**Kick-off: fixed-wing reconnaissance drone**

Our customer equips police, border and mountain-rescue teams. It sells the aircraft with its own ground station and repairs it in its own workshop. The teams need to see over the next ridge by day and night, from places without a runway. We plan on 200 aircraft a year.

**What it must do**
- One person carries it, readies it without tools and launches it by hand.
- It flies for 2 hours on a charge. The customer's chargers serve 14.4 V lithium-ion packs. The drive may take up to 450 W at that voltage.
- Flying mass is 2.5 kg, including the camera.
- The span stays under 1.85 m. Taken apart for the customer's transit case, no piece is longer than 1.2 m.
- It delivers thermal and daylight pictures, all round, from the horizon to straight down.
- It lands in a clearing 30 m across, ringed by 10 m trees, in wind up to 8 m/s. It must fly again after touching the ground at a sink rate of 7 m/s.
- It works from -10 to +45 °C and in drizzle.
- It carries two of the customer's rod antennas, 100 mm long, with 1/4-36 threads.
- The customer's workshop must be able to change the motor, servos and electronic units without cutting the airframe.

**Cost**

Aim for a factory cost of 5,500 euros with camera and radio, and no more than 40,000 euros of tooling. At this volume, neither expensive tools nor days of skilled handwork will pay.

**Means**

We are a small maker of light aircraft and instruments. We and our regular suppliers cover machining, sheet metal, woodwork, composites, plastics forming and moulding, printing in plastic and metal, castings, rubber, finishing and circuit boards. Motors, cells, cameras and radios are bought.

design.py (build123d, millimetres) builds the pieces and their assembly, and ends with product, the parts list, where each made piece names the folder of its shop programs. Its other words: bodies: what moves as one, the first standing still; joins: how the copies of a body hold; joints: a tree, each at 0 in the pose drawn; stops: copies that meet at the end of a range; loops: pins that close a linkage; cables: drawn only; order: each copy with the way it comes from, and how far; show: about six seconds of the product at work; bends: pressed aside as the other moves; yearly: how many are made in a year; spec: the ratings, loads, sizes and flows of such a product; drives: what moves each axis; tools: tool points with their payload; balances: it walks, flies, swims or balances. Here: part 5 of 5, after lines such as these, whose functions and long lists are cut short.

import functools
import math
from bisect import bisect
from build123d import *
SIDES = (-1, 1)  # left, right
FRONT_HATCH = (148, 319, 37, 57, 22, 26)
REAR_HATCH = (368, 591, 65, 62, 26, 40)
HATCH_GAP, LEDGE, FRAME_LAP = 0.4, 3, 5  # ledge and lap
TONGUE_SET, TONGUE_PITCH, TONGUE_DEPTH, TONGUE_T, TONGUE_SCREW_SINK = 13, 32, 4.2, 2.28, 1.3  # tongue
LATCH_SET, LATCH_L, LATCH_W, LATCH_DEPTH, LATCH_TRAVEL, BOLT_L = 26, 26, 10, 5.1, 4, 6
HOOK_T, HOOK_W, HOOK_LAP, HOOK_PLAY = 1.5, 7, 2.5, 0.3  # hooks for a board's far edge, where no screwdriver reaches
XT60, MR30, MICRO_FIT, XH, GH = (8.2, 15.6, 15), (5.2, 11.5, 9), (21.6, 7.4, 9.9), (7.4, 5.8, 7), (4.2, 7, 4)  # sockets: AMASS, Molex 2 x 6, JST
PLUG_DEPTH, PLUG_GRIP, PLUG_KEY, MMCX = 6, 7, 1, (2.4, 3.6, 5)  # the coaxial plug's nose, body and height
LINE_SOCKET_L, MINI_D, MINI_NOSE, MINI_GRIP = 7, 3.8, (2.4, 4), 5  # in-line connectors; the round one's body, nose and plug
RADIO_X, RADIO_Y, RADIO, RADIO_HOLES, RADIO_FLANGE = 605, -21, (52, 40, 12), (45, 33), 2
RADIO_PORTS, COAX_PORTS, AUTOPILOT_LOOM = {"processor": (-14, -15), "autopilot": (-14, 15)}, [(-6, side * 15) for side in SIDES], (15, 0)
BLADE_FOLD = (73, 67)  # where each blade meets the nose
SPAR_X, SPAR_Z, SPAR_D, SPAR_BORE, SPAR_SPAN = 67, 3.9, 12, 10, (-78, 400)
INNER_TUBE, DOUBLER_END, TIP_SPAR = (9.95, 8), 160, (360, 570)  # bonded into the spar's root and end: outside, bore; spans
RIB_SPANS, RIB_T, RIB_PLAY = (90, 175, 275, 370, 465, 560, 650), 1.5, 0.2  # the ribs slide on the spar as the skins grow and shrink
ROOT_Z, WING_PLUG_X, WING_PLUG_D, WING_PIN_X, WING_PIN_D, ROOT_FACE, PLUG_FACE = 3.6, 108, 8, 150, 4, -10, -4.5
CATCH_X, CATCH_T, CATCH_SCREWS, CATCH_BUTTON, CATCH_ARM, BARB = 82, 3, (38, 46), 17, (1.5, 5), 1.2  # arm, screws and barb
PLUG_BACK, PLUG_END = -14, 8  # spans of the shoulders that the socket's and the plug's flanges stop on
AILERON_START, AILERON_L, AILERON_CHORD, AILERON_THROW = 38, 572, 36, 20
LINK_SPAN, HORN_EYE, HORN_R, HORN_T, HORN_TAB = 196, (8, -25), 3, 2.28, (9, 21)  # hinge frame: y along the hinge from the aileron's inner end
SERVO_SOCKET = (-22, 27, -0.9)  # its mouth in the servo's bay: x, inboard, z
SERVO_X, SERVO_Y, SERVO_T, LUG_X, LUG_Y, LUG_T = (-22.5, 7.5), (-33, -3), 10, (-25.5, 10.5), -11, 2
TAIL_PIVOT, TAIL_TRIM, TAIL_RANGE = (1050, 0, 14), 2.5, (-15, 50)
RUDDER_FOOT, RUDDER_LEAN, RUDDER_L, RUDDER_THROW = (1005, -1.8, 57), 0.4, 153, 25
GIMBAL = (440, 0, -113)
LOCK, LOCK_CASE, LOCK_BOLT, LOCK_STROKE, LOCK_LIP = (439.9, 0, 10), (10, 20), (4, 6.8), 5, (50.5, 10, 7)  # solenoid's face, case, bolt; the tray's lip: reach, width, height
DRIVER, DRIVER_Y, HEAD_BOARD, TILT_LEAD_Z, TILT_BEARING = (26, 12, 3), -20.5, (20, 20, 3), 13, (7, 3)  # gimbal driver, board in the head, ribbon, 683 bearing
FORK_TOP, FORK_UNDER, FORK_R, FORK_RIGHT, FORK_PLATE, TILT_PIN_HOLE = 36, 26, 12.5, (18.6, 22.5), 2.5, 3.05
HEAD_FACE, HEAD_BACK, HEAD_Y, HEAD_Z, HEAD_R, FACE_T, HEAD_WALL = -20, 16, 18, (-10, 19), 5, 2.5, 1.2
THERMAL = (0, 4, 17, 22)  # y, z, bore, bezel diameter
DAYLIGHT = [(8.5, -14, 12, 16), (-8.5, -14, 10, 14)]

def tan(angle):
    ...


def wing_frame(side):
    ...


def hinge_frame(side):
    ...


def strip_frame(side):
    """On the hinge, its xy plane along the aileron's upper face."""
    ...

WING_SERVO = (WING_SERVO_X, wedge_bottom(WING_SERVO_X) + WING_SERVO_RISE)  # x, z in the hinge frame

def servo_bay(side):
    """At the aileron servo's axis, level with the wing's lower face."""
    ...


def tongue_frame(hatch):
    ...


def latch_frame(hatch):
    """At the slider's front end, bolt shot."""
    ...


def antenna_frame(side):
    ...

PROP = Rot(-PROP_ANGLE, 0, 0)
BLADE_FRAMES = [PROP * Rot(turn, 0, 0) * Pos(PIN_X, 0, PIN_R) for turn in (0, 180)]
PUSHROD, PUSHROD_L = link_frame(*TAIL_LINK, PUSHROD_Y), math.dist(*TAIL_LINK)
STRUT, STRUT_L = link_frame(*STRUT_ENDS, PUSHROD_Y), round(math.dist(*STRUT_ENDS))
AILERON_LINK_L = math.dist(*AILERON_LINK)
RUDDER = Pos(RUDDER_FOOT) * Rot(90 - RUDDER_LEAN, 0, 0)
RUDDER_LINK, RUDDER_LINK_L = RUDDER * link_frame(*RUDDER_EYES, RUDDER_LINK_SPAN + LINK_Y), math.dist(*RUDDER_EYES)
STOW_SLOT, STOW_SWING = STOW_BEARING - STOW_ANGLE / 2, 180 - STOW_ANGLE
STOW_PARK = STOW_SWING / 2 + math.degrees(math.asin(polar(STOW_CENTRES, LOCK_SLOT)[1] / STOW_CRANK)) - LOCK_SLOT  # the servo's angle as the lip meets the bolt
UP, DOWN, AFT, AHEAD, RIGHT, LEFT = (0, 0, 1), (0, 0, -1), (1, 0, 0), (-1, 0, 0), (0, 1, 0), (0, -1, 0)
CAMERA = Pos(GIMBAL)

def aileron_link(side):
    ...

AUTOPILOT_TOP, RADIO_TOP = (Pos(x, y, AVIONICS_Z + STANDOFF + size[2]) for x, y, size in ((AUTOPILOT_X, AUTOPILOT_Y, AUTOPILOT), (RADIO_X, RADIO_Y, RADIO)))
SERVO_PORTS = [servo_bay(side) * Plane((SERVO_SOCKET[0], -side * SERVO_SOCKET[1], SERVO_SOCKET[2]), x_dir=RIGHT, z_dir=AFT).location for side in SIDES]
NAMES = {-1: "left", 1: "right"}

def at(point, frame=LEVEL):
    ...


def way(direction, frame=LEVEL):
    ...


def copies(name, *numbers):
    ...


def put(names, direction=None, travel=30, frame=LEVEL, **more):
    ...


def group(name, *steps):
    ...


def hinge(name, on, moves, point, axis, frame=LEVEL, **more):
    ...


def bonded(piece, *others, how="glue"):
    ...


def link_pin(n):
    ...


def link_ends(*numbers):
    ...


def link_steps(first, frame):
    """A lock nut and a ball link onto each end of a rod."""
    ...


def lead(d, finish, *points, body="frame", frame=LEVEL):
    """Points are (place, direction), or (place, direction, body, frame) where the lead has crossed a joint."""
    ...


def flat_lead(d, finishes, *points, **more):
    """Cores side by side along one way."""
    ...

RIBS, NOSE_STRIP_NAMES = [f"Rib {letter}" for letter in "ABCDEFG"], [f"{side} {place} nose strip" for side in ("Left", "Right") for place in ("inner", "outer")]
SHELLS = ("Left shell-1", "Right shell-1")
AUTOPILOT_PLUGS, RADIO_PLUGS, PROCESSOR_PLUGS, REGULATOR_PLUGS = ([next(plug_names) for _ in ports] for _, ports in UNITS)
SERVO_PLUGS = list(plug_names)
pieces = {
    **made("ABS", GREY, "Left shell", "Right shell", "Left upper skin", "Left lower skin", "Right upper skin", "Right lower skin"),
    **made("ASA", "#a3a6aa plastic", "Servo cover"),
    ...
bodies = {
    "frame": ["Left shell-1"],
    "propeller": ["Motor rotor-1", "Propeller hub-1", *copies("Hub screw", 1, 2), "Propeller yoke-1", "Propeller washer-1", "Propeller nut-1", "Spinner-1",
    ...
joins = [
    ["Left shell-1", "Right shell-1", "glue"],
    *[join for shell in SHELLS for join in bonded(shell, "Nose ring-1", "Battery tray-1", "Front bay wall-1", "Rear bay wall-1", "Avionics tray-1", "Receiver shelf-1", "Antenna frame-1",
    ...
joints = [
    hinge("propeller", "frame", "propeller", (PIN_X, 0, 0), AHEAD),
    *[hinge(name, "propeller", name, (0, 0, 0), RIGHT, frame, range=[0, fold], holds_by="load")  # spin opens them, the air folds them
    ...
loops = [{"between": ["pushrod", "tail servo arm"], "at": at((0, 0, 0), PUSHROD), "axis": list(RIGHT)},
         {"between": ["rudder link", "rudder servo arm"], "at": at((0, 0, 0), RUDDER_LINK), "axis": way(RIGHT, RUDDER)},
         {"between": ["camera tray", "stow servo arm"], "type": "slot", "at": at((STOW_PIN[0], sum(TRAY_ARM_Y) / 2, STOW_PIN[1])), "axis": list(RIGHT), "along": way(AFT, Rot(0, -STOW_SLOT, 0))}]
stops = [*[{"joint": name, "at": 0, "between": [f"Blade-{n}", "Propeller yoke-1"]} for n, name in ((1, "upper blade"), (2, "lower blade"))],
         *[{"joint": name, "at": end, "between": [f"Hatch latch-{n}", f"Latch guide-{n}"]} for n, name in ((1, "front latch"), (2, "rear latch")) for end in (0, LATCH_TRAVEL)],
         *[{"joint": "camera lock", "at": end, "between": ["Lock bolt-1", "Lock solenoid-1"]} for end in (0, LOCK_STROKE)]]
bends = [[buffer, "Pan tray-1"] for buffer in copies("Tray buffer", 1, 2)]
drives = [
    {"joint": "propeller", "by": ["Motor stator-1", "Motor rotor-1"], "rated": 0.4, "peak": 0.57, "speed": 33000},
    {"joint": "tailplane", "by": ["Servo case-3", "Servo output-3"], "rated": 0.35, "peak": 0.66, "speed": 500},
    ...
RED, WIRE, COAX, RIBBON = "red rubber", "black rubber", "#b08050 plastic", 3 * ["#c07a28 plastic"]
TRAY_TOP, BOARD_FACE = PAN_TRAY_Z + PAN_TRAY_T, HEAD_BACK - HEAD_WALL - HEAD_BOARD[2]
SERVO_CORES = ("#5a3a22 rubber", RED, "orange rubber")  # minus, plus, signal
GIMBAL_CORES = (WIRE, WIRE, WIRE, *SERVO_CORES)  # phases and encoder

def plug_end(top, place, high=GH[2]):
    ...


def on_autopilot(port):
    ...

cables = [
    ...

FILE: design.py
    *flat_lead(0.5, GIMBAL_CORES, ((GIMBAL[0] + 3, DRIVER_Y + 3, TRAY_TOP + DRIVER[2]), UP), ((GIMBAL[0] + 1.5, -10, TRAY_TOP + 10), RIGHT), ((GIMBAL[0] + 1, 0, TRAY_TOP + 1.2), DOWN), body="camera tray"),
    *flat_lead(0.3, 2 * RIBBON, ((1, 0, FORK_TOP - FORK_PLATE), DOWN), ((2, -4, 30), LEFT), ((3, -19, 29), LEFT), ((3, -23.5, 23), DOWN), ((3, -24.5, 10.6), DOWN), body="camera fork", frame=CAMERA),
    *flat_lead(0.3, RIBBON, ((-0.5, 0, FORK_TOP - FORK_PLATE), DOWN), ((0, -4, 30), LEFT), ((0, -19, 29), LEFT), ((0, -23, 23), DOWN), ((0, -26.5, TILT_LEAD_Z), LEFT), ((0, -28.7, TILT_LEAD_Z), LEFT),
         ((0, -30.8, 10.5), DOWN), ((0, -30.8, 2.5), DOWN), ((0, -28, 0), RIGHT), ((0, -16, 0), RIGHT, "camera head", CAMERA), ((4, -11, 0), (1, 0.4, 0), "camera head", CAMERA),
         ((BOARD_FACE, -8, 0), AFT, "camera head", CAMERA), body="camera fork", frame=CAMERA),
    *flat_lead(0.3, RIBBON, ((BOARD_FACE, 0, 8), AHEAD), ((HEAD_FACE + 19, 0, 8), AHEAD), body="camera head", frame=CAMERA),
    *[core for y, z, _, _ in DAYLIGHT for core in flat_lead(
        0.3, RIBBON, ((BOARD_FACE, 0.7 * y, -4), AHEAD), ((7, 0.85 * y, -8), DOWN), ((HEAD_FACE + 22, y, z + 2), AHEAD), body="camera head", frame=CAMERA)],
]

wing_groups = []
for n, side in enumerate(SIDES, 1):
    name, wing, flap, out = NAMES[side], wing_frame(side), hinge_frame(side), (0, side, 0)
    upper, lower, rib, aileron, socket_frame = (f"{name.title()} {piece}-1" for piece in ("upper skin", "lower skin", "root rib", "aileron", "root frame"))
    ribs, strips, pair = [f"{rib}-{n}" for rib in RIBS], [f"{strip}-1" for strip in NOSE_STRIP_NAMES[2 * n - 2:2 * n]], (2 * n - 1, 2 * n)
    bodies[f"{name} aileron"] = [aileron, f"Aileron horn-{n}", *link_pin(2 * n)]
    bodies[f"{name} link"] = [f"Aileron rod-{n}", *link_ends(*pair)]
    bodies[f"{name} servo arm"] = [f"Servo output-{n}", *link_pin(2 * n - 1)]
    joins += [
        *bonded(upper, lower, rib, f"Hinge strip-{n}", *ribs, *strips), *bonded(lower, rib, f"Rear spar-{n}", f"Servo frame-{n}", *ribs, *strips),
        *bonded(f"Spar-{n}", rib, f"Spar doubler-{n}", f"Tip spar-{n}"),
        *bonded(rib, f"Wing pin-{n}", f"Wing plug-{n}"), *bonded(f"Hinge strip-{n}", f"Rear spar-{n}", aileron), [aileron, f"Aileron horn-{n}", "glue"],
        *bonded(f"Servo frame-{n}", f"Servo cover-{n}", f"Servo socket-{n}"), [f"Wing catch-{n}", socket_frame, "snap"],
        *bonded(socket_frame, SHELLS[n - 1], "Joiner sleeve-1", f"Wing socket-{n}"), [SHELLS[n - 1], f"{name.title()} grip patch-1", "glue"]]
    joints += [
        hinge(f"{name} aileron", "frame", f"{name} aileron", (0, side * LINK_SPAN, 0), RIGHT, flap, range=[-AILERON_THROW, AILERON_THROW], flexes=f"Hinge strip-{n}"),
        hinge(f"{name} link", f"{name} aileron", f"{name} link", (AILERON_LINK_L, 0, 0), RIGHT, aileron_link(side)),
        hinge(f"{name} servo", "frame", f"{name} servo arm", (WING_SERVO[0], side * LINK_SPAN, WING_SERVO[1]), RIGHT, flap)]
    loops.append({"between": [f"{name} link", f"{name} servo arm"], "at": at((0, 0, 0), aileron_link(side)), "axis": way(RIGHT, flap)})
    drives.append({"joint": f"{name} aileron", "by": [f"Servo case-{n}", f"Servo output-{n}"], "rated": 0.6, "peak": 1.2, "speed": 260})
    cables += [
        *flat_lead(0.9, SERVO_CORES, (on_autopilot(f"{name} wing"), UP), ((532, 26 + side * 24, 18 - side * 2), (-0.6, side, 0)), ((500, side * 56, 14), AHEAD), ((440, side * 56, 8), AHEAD),
             ((WING_PLUG_X, side * (PLUG_BACK - 1), ROOT_Z), out, "frame", wing)),
        *flat_lead(0.9, SERVO_CORES, ((WING_PLUG_X, side * (PLUG_END + 1), ROOT_Z), out), ((100, side * RIB_SPANS[0], ROOT_Z), out), ((88, side * RIB_SPANS[1], ROOT_Z), out),
                   ((0, 0, -LINE_SOCKET_L), UP, "frame", SERVO_PORTS[n - 1]), frame=wing),
        *flat_lead(0.9, SERVO_CORES, ((0, 0, GH[2]), UP, "frame", SERVO_PORTS[n - 1]), ((6, -side * SERVO_SOCKET[1], 0), AFT), ((12, -side * 22, 0), out), ((SERVO_X[1], -side * 17, 0), AHEAD),
                   frame=servo_bay(side)),
        lead(1.8, COAX, (plug_end(RADIO_TOP, COAX_PORTS[n - 1], MMCX[2]), UP), ((625, RADIO_Y + side * 17, 5), (1, 0.2, 0)), ((690, side * 18, 4), AFT), ((750, side * 17, -5), AFT),
             ((0, 0, -13), UP, "frame", antenna_frame(side)))]
    wing_groups += [
        group(f"{name} link", put(f"Aileron rod-{n}"), *link_steps(pair[0], aileron_link(side))),
        group(f"{name} aileron", put(aileron), put(f"Aileron horn-{n}", DOWN, 15, flap), put(f"Hinge strip-{n}", AHEAD, 15, strip_frame(side)), put(f"Rear spar-{n}", (-1, 0, -1), 15, flap)),
        group(f"{name} wing", put(rib), put(f"Wing catch-{n}", path=[[BARB * v for v in way(UP, wing)], [40 * v for v in way(out, wing)]]), put(copies("Catch screw", *pair), AHEAD, 15, wing),
              put(f"Wing pin-{n}", (0, -side, 0), 25, wing), put(f"Wing plug-{n}", out, 45, wing), put(f"Spar-{n}", out, 130, wing),
              put(f"Spar doubler-{n}", (0, -side, 0), DOUBLER_END - SPAR_SPAN[0] + 10, wing), put(f"Tip spar-{n}", out, 50, wing),
              *[put(r, out, TIP_SPAR[1] + 10 - s, wing) for r, s in zip(ribs[:-1], RIB_SPANS)],
              put(lower, DOWN, 30, wing), *[put(piece, UP, 25, wing) for piece in (*strips, ribs[-1])], put(f"Servo frame-{n}", UP, 25, wing), put(f"Servo socket-{n}", UP, 25, wing),
              put(f"@{name} aileron", UP, 45, wing), put(upper, UP, 30, wing),
              put(SERVO_PLUGS[n - 1], path=[[length * v for v in way(move, servo_bay(side))] for length, move in ((GH[2] + 1, AFT), (25, DOWN))]),
              put([f"Servo case-{n}", f"Servo output-{n}"], DOWN, 25, servo_bay(side)), put(copies("Servo screw", *pair), DOWN, 15, servo_bay(side)),
              put(f"Servo cover-{n}", DOWN, 20, flap), put(f"@{name} link", out, 15, flap), put(copies("Link screw", *pair), out, 12, flap))]

def hatch_steps(n, name, hatch):
    """Tongue first, rear end down, then the slider drops into its pocket and is pushed home."""
    tongue, latch = tongue_frame(hatch), latch_frame(hatch)
    return [put(f"{name} gasket-1", UP, 25), group(name.lower(), put(f"{name}-1"), put(f"Hatch tongue-{n}", DOWN, 15, tongue), put(copies("Tongue screw", 2 * n - 1, 2 * n), UP, 12, tongue)),
            put(f"@{name.lower()}", turn={"at": at((LEDGE / 2 - TONGUE_SET, 0, -2), tongue), "axis": list(LEFT), "angle": 4},
                path=[[4 * v for v in way((1, 0, tan(4)), tongue)], [0, 0, 40]]),
            put(f"Hatch latch-{n}", path=[[(BOLT_L + 0.2) * v for v in way(AHEAD, latch)], [15 * v for v in way(UP, latch)]]),
            *[put(f"Latch {piece}-{n}", UP, 15, latch) for piece in ("guide", "ring", "washer", "screw")]]


order = [
    group("nose", put("Nose ring-1"), put("Firewall-1", AFT, 115)),
    group("motor", put(["Motor stator-1", "Motor rotor-1"]), put("Lead guard-1", AFT, 50)),
    group("power board", put("Power board-1"), put(["Power socket-1", "Power socket-2", "Loom socket-1", "Arming socket-1"], UP)),
    group("battery bay", put("Battery tray-1"), put("Front bay wall-1", AFT, 65), put(copies("Grommet", 1, 2), AFT, 10), put("Motor controller-1", UP),
          put("@power board", path=[[HOOK_LAP + HOOK_PLAY, 0, 0], [0, 0, 30]]), put(copies("Board screw", 1, 2), UP), put(["Loom plug-1", "Arming plug-1"], UP)),
    group("avionics bay", put("Avionics tray-1"), put("Servo sled-1", AHEAD, 60), put("Rear bay wall-1", AHEAD), put(copies("Grommet", 3, 4), AHEAD, 10),
          put(["Servo case-3", "Servo output-3"], UP), put(copies("Servo screw", 5, 6), UP), put("Radio-1", path=[[-HOOK_LAP - HOOK_PLAY, 0, 0], [0, 0, 30]]), put(copies("Radio screw", 1, 2), UP)),
    group("joiner", put("Joiner sleeve-1"), *[step for n, side in enumerate(SIDES, 1) for step in (
        put(f"{NAMES[side].title()} root frame-1", (0, side, 0), 35, wing_frame(side)), put(f"Wing socket-{n}", (0, -side, 0), 20, wing_frame(side)))]),
    group("pushrod", put("Pushrod-1"), put("Front pushrod stud-1", AHEAD, 25, PUSHROD), put("Rear pushrod stud-1", AFT, 25, PUSHROD), *link_steps(5, PUSHROD)),
    group("tail end", put("Tail block-1"), put("Tail bush-1", LEFT), put("Tail bush-2", RIGHT), put("Fin socket-1", path=[[0, 0, -7], [0, -25, 0]]), put("Tail strut-1", AHEAD, 330, STRUT),
          put("@pushrod", AFT, PUSHROD_L + 20, PUSHROD), put("Tail crank-1", AFT), put(["Tail shaft-1", "Tail pin-1"], RIGHT, 110), put("Link screw-6", RIGHT)),
    group("rudder", put("Rudder-1"), put("Rudder horn-1", DOWN, 15, RUDDER), put("Rudder strip-1", AHEAD, 15)),
    group("rudder link", put("Rudder rod-1"), *link_steps(7, RUDDER_LINK)),
    group("fin", put("Fin-1"), put("Mini socket-2", DOWN, 35), put(["Front fin stud-1", "Rear fin stud-1", "Fin plug-1"], DOWN, 35), put("@rudder", AFT, 45),
          put("Mini plug-2", path=[[0, 0, MINI_NOSE[1] + 1], [0, 20, 0]]), put(["Rudder servo case-1", "Rudder servo output-1"], DOWN, 20, RUDDER), put("Fin cover-1", DOWN, 15, RUDDER),
          put("@rudder link", RIGHT, 15, RUDDER), put(copies("Link screw", 7, 8), RIGHT, 12, RUDDER)),
    group("camera face", put("Camera face-1"), put("Thermal camera-1", AFT), put(["Zoom camera-1", "Wide camera-1"], AHEAD)),
    group("camera head", put("Camera head-1"), put("Head board-1", AHEAD, 40), put(["Tilt stator-1", "Tilt rotor-1"], LEFT), put(copies("Tilt rotor screw", 1, 2, 3), RIGHT, 45),
          put("Face gasket-1", AHEAD, 15), put("@camera face", AHEAD), put(copies("Face screw", 1, 2, 3, 4), AHEAD, 15), put(["Core screw-1", "Lens screw-1"], LEFT, 25)),
    group("tilt bearing", put(["Tilt bearing outer ring-1", "Tilt bearing inner ring-1"]), put("Tilt pin-1", RIGHT, 15)),
    group("gimbal", put("Camera fork-1"), put(["Pan stator-1", "Pan rotor-1"], UP), put([*copies("Pan screw", 5, 6, 7, 8), "Slip ring sleeve-1"], DOWN, 55), put("@camera head", DOWN, 45),
          put(copies("Tilt stator screw", 1, 2, 3), LEFT, 15), put("@tilt bearing", RIGHT, 15),
          put("Pan tray-1", UP), put(copies("Pan screw", 1, 2, 3, 4), UP), put(["Slip ring case-1", "Slip ring rotor-1"], UP, 50), put("Gimbal driver-1", UP), put("Tilt cap-1", LEFT, 15)),
    group("camera unit", put("Camera housing-1"), put(["Stow servo case-1", "Stow servo output-1"], path=[[0, -25, 0], [0, 0, -50]]), put(copies("Servo screw", 7, 8), UP, 50),
          put("Bay gasket-1", DOWN, 15), put(copies("Tray buffer", 1, 2), path=[[5, 0, 0], [0, 0, -15]]), put(["Lock solenoid-1", "Lock bolt-1"], UP), put("Grommet-5", UP, 15),
          put("@gimbal", DOWN, 40), put("Hinge pin-1", LEFT, 15), put("Hinge pin-2", RIGHT, 15), put("Stow pin-1", LEFT, 8), put("Stow screw-1", LEFT, 10),
          put(copies("Damper", 1, 2, 3, 4), DOWN, 25), put(copies("Damper sleeve", 1, 2, 3, 4), DOWN, 25),
          put("Video processor-1", UP), put(copies("Processor screw", 1, 2, 3, 4), UP), put("Camera regulator-1", UP), put(PROCESSOR_PLUGS + REGULATOR_PLUGS, UP)),
    *wing_groups,
    put("Left shell-1"),
    *[put(name, RIGHT, 180) for name in ("@nose", "Front hatch frame-1", "Rear hatch frame-1", "Camera frame-1", "Antenna frame-1", "@battery bay", "@avionics bay", "Receiver shelf-1", "@joiner")],
    put("Mini socket-1", AHEAD, 12), put("@tail end", RIGHT, 110), put("Link screw-5", RIGHT), put("Right shell-1", RIGHT, 110),
    # What wears or fails goes in through the hatches, and comes out the same way
    put("@motor", path=[[22, 0, 0], [18, 11, 8], [110, 0, 0], [0, 0, 70]]), put(copies("Motor screw", 1, 2, 3, 4), AHEAD, 25),
    put("Motor plug-1", path=[[0, 0, 22], [100, 0, 0], [0, 0, 50]]), put("Power plug-2", path=[[0, 0, 14], [60, 0, 0], [0, 0, 50]]),
    put("Satellite receiver-1", path=[[0, 0, 2], [-95, 0, 0], [0, 0, 60]]), put("Arming button-1", RIGHT, 25),
    put("Mini plug-1", path=[[MINI_NOSE[1] + 1, 0, 0], [0, 0, 15], [-30, 0, 0], [0, 0, 60]]),
    put("Autopilot-1", UP, 90), put(copies("Autopilot screw", 1, 2, 3, 4), UP, 90), put(["Loom plug-2", *AUTOPILOT_PLUGS], UP, 90),
    *[put(f"Antenna socket-{n}", UP, 25, antenna_frame(side)) for n, side in enumerate(SIDES, 1)],
    *[put(plugs, path=[[0, 0, 12], [-35, 0, 0], [0, 0, 70]]) for plugs in (copies("Coaxial plug", 1, 2), RADIO_PLUGS)],
    put("@fin", UP, 80), put(copies("Fin nut", 1, 2), DOWN),
    put("Left grip patch-1", LEFT), put("Right grip patch-1", RIGHT), put("Belly fairing-1", DOWN), put(["Front cushion-1", "Rear cushion-1"], DOWN, 45),
    put("@camera unit", UP, 200), put(copies("Damper washer", 1, 2, 3, 4), UP, 100), put(copies("Damper screw", 1, 2, 3, 4), UP, 100),
    put("Propeller hub-1", AHEAD), put("Hub screw-1", LEFT, 15, PROP), put("Hub screw-2", RIGHT, 15, PROP), put("Propeller yoke-1", AHEAD), put("Propeller washer-1", AHEAD), put("Propeller nut-1", AHEAD),
    put("Spinner-1", AHEAD), put(copies("Spinner screw", 1, 2), AHEAD, 20),
    *[step for n, frame in enumerate(BLADE_FRAMES, 1) for step in (put(f"Blade-{n}", UP, 15, frame), put(f"Blade pin-{n}", RIGHT, 25, frame), put(f"Blade nut-{n}", LEFT, 12, frame))],
    put("Left tailplane-1", LEFT, 100), put("Right tailplane-1", RIGHT, 100), put(copies("Rubber band", 1, 2), in_place="wound"),  # stretched over the pegs
    *[step for n, side in enumerate(SIDES, 1) for step in (put(f"@{NAMES[side]} wing", (0, side, 0), 100, wing_frame(side)), put(f"Antenna-{n}", UP, 20, antenna_frame(side)))],
    put("Battery-1", UP, 90), put("Battery strap-1", in_place="threaded"), put("Power plug-1", UP, 70),
    *hatch_steps(1, "Front hatch", FRONT_HATCH), *hatch_steps(2, "Rear hatch", REAR_HATCH),
]

product = {
    "name": "Fixed-wing observation drone",
    "yearly": 200,
    "balances": True,
    "pieces": pieces, "bodies": bodies, "joins": joins, "joints": joints, "loops": loops, "stops": stops, "bends": bends, "drives": drives, "cables": cables, "order": order,
    "tools": [{"on": "Camera face-1", "at": at((HEAD_FACE, *THERMAL[:2]), CAMERA), "payload_kg": 0}],  # the camera is the payload
    "show": [
        {"move": {"propeller": 720, "left aileron": 20, "right aileron": -20, "rudder": RUDDER_THROW, "camera tilt": -45}, "seconds": 1.2, "steady": True},
        {"move": {"propeller": 1440, "left aileron": -20, "right aileron": 20, "rudder": -RUDDER_THROW, "camera pan": 180, "camera tilt": -80}, "seconds": 1.2, "steady": True},
        {"move": {"propeller": 2160, "left aileron": 0, "right aileron": 0, "rudder": 0, "camera pan": 360, "camera tilt": 0, "camera lock": LOCK_STROKE}, "seconds": 1.2, "steady": True},
        {"move": {"upper blade": BLADE_FOLD[0], "lower blade": BLADE_FOLD[1], "camera stow": STOW_SWING}, "seconds": 1.3},
        {"move": {"camera lock": 0}, "seconds": 0.3},
        {"move": {"camera stow": round(STOW_PARK, 1), "tailplane": TAIL_RANGE[1]}, "seconds": 0.8},
    ],
    "spec": {
        "size": [1130, 1655, None], "volts": 14.4, "watts": 450, "run_hours": 2,
        "grams": 2500,
        "loads": [  # full thrust, and a deep-stall landing at 7 m/s: the cushions stop it in 38 mm, at 66 g on average and 100 g at the peak
            {"on": "Propeller yoke-1", "newtons": 24, "way": list(AHEAD)},
            {"on": "Battery-1", "newtons": 825, "way": list(DOWN)},
            {"on": "Camera housing-1", "newtons": 200, "way": list(DOWN)},  # the stowed camera unit, on four dampers
            {"on": "Lock bolt-1", "newtons": 135, "way": list(AFT)},  # the stowed gimbal's moment
            {"on": "Tail block-1", "newtons": 175, "way": list(DOWN), "at": at((1010, 0, 12))},  # the tail, which overhangs the rear cushion
            {"on": "Spar-2", "newtons": 150, "way": list(DOWN), "at": at((SPAR_X, RIB_SPANS[3], SPAR_Z), wing_frame(1))}]},  # the wing swings on at 17 Hz: 55 N m at its root
}
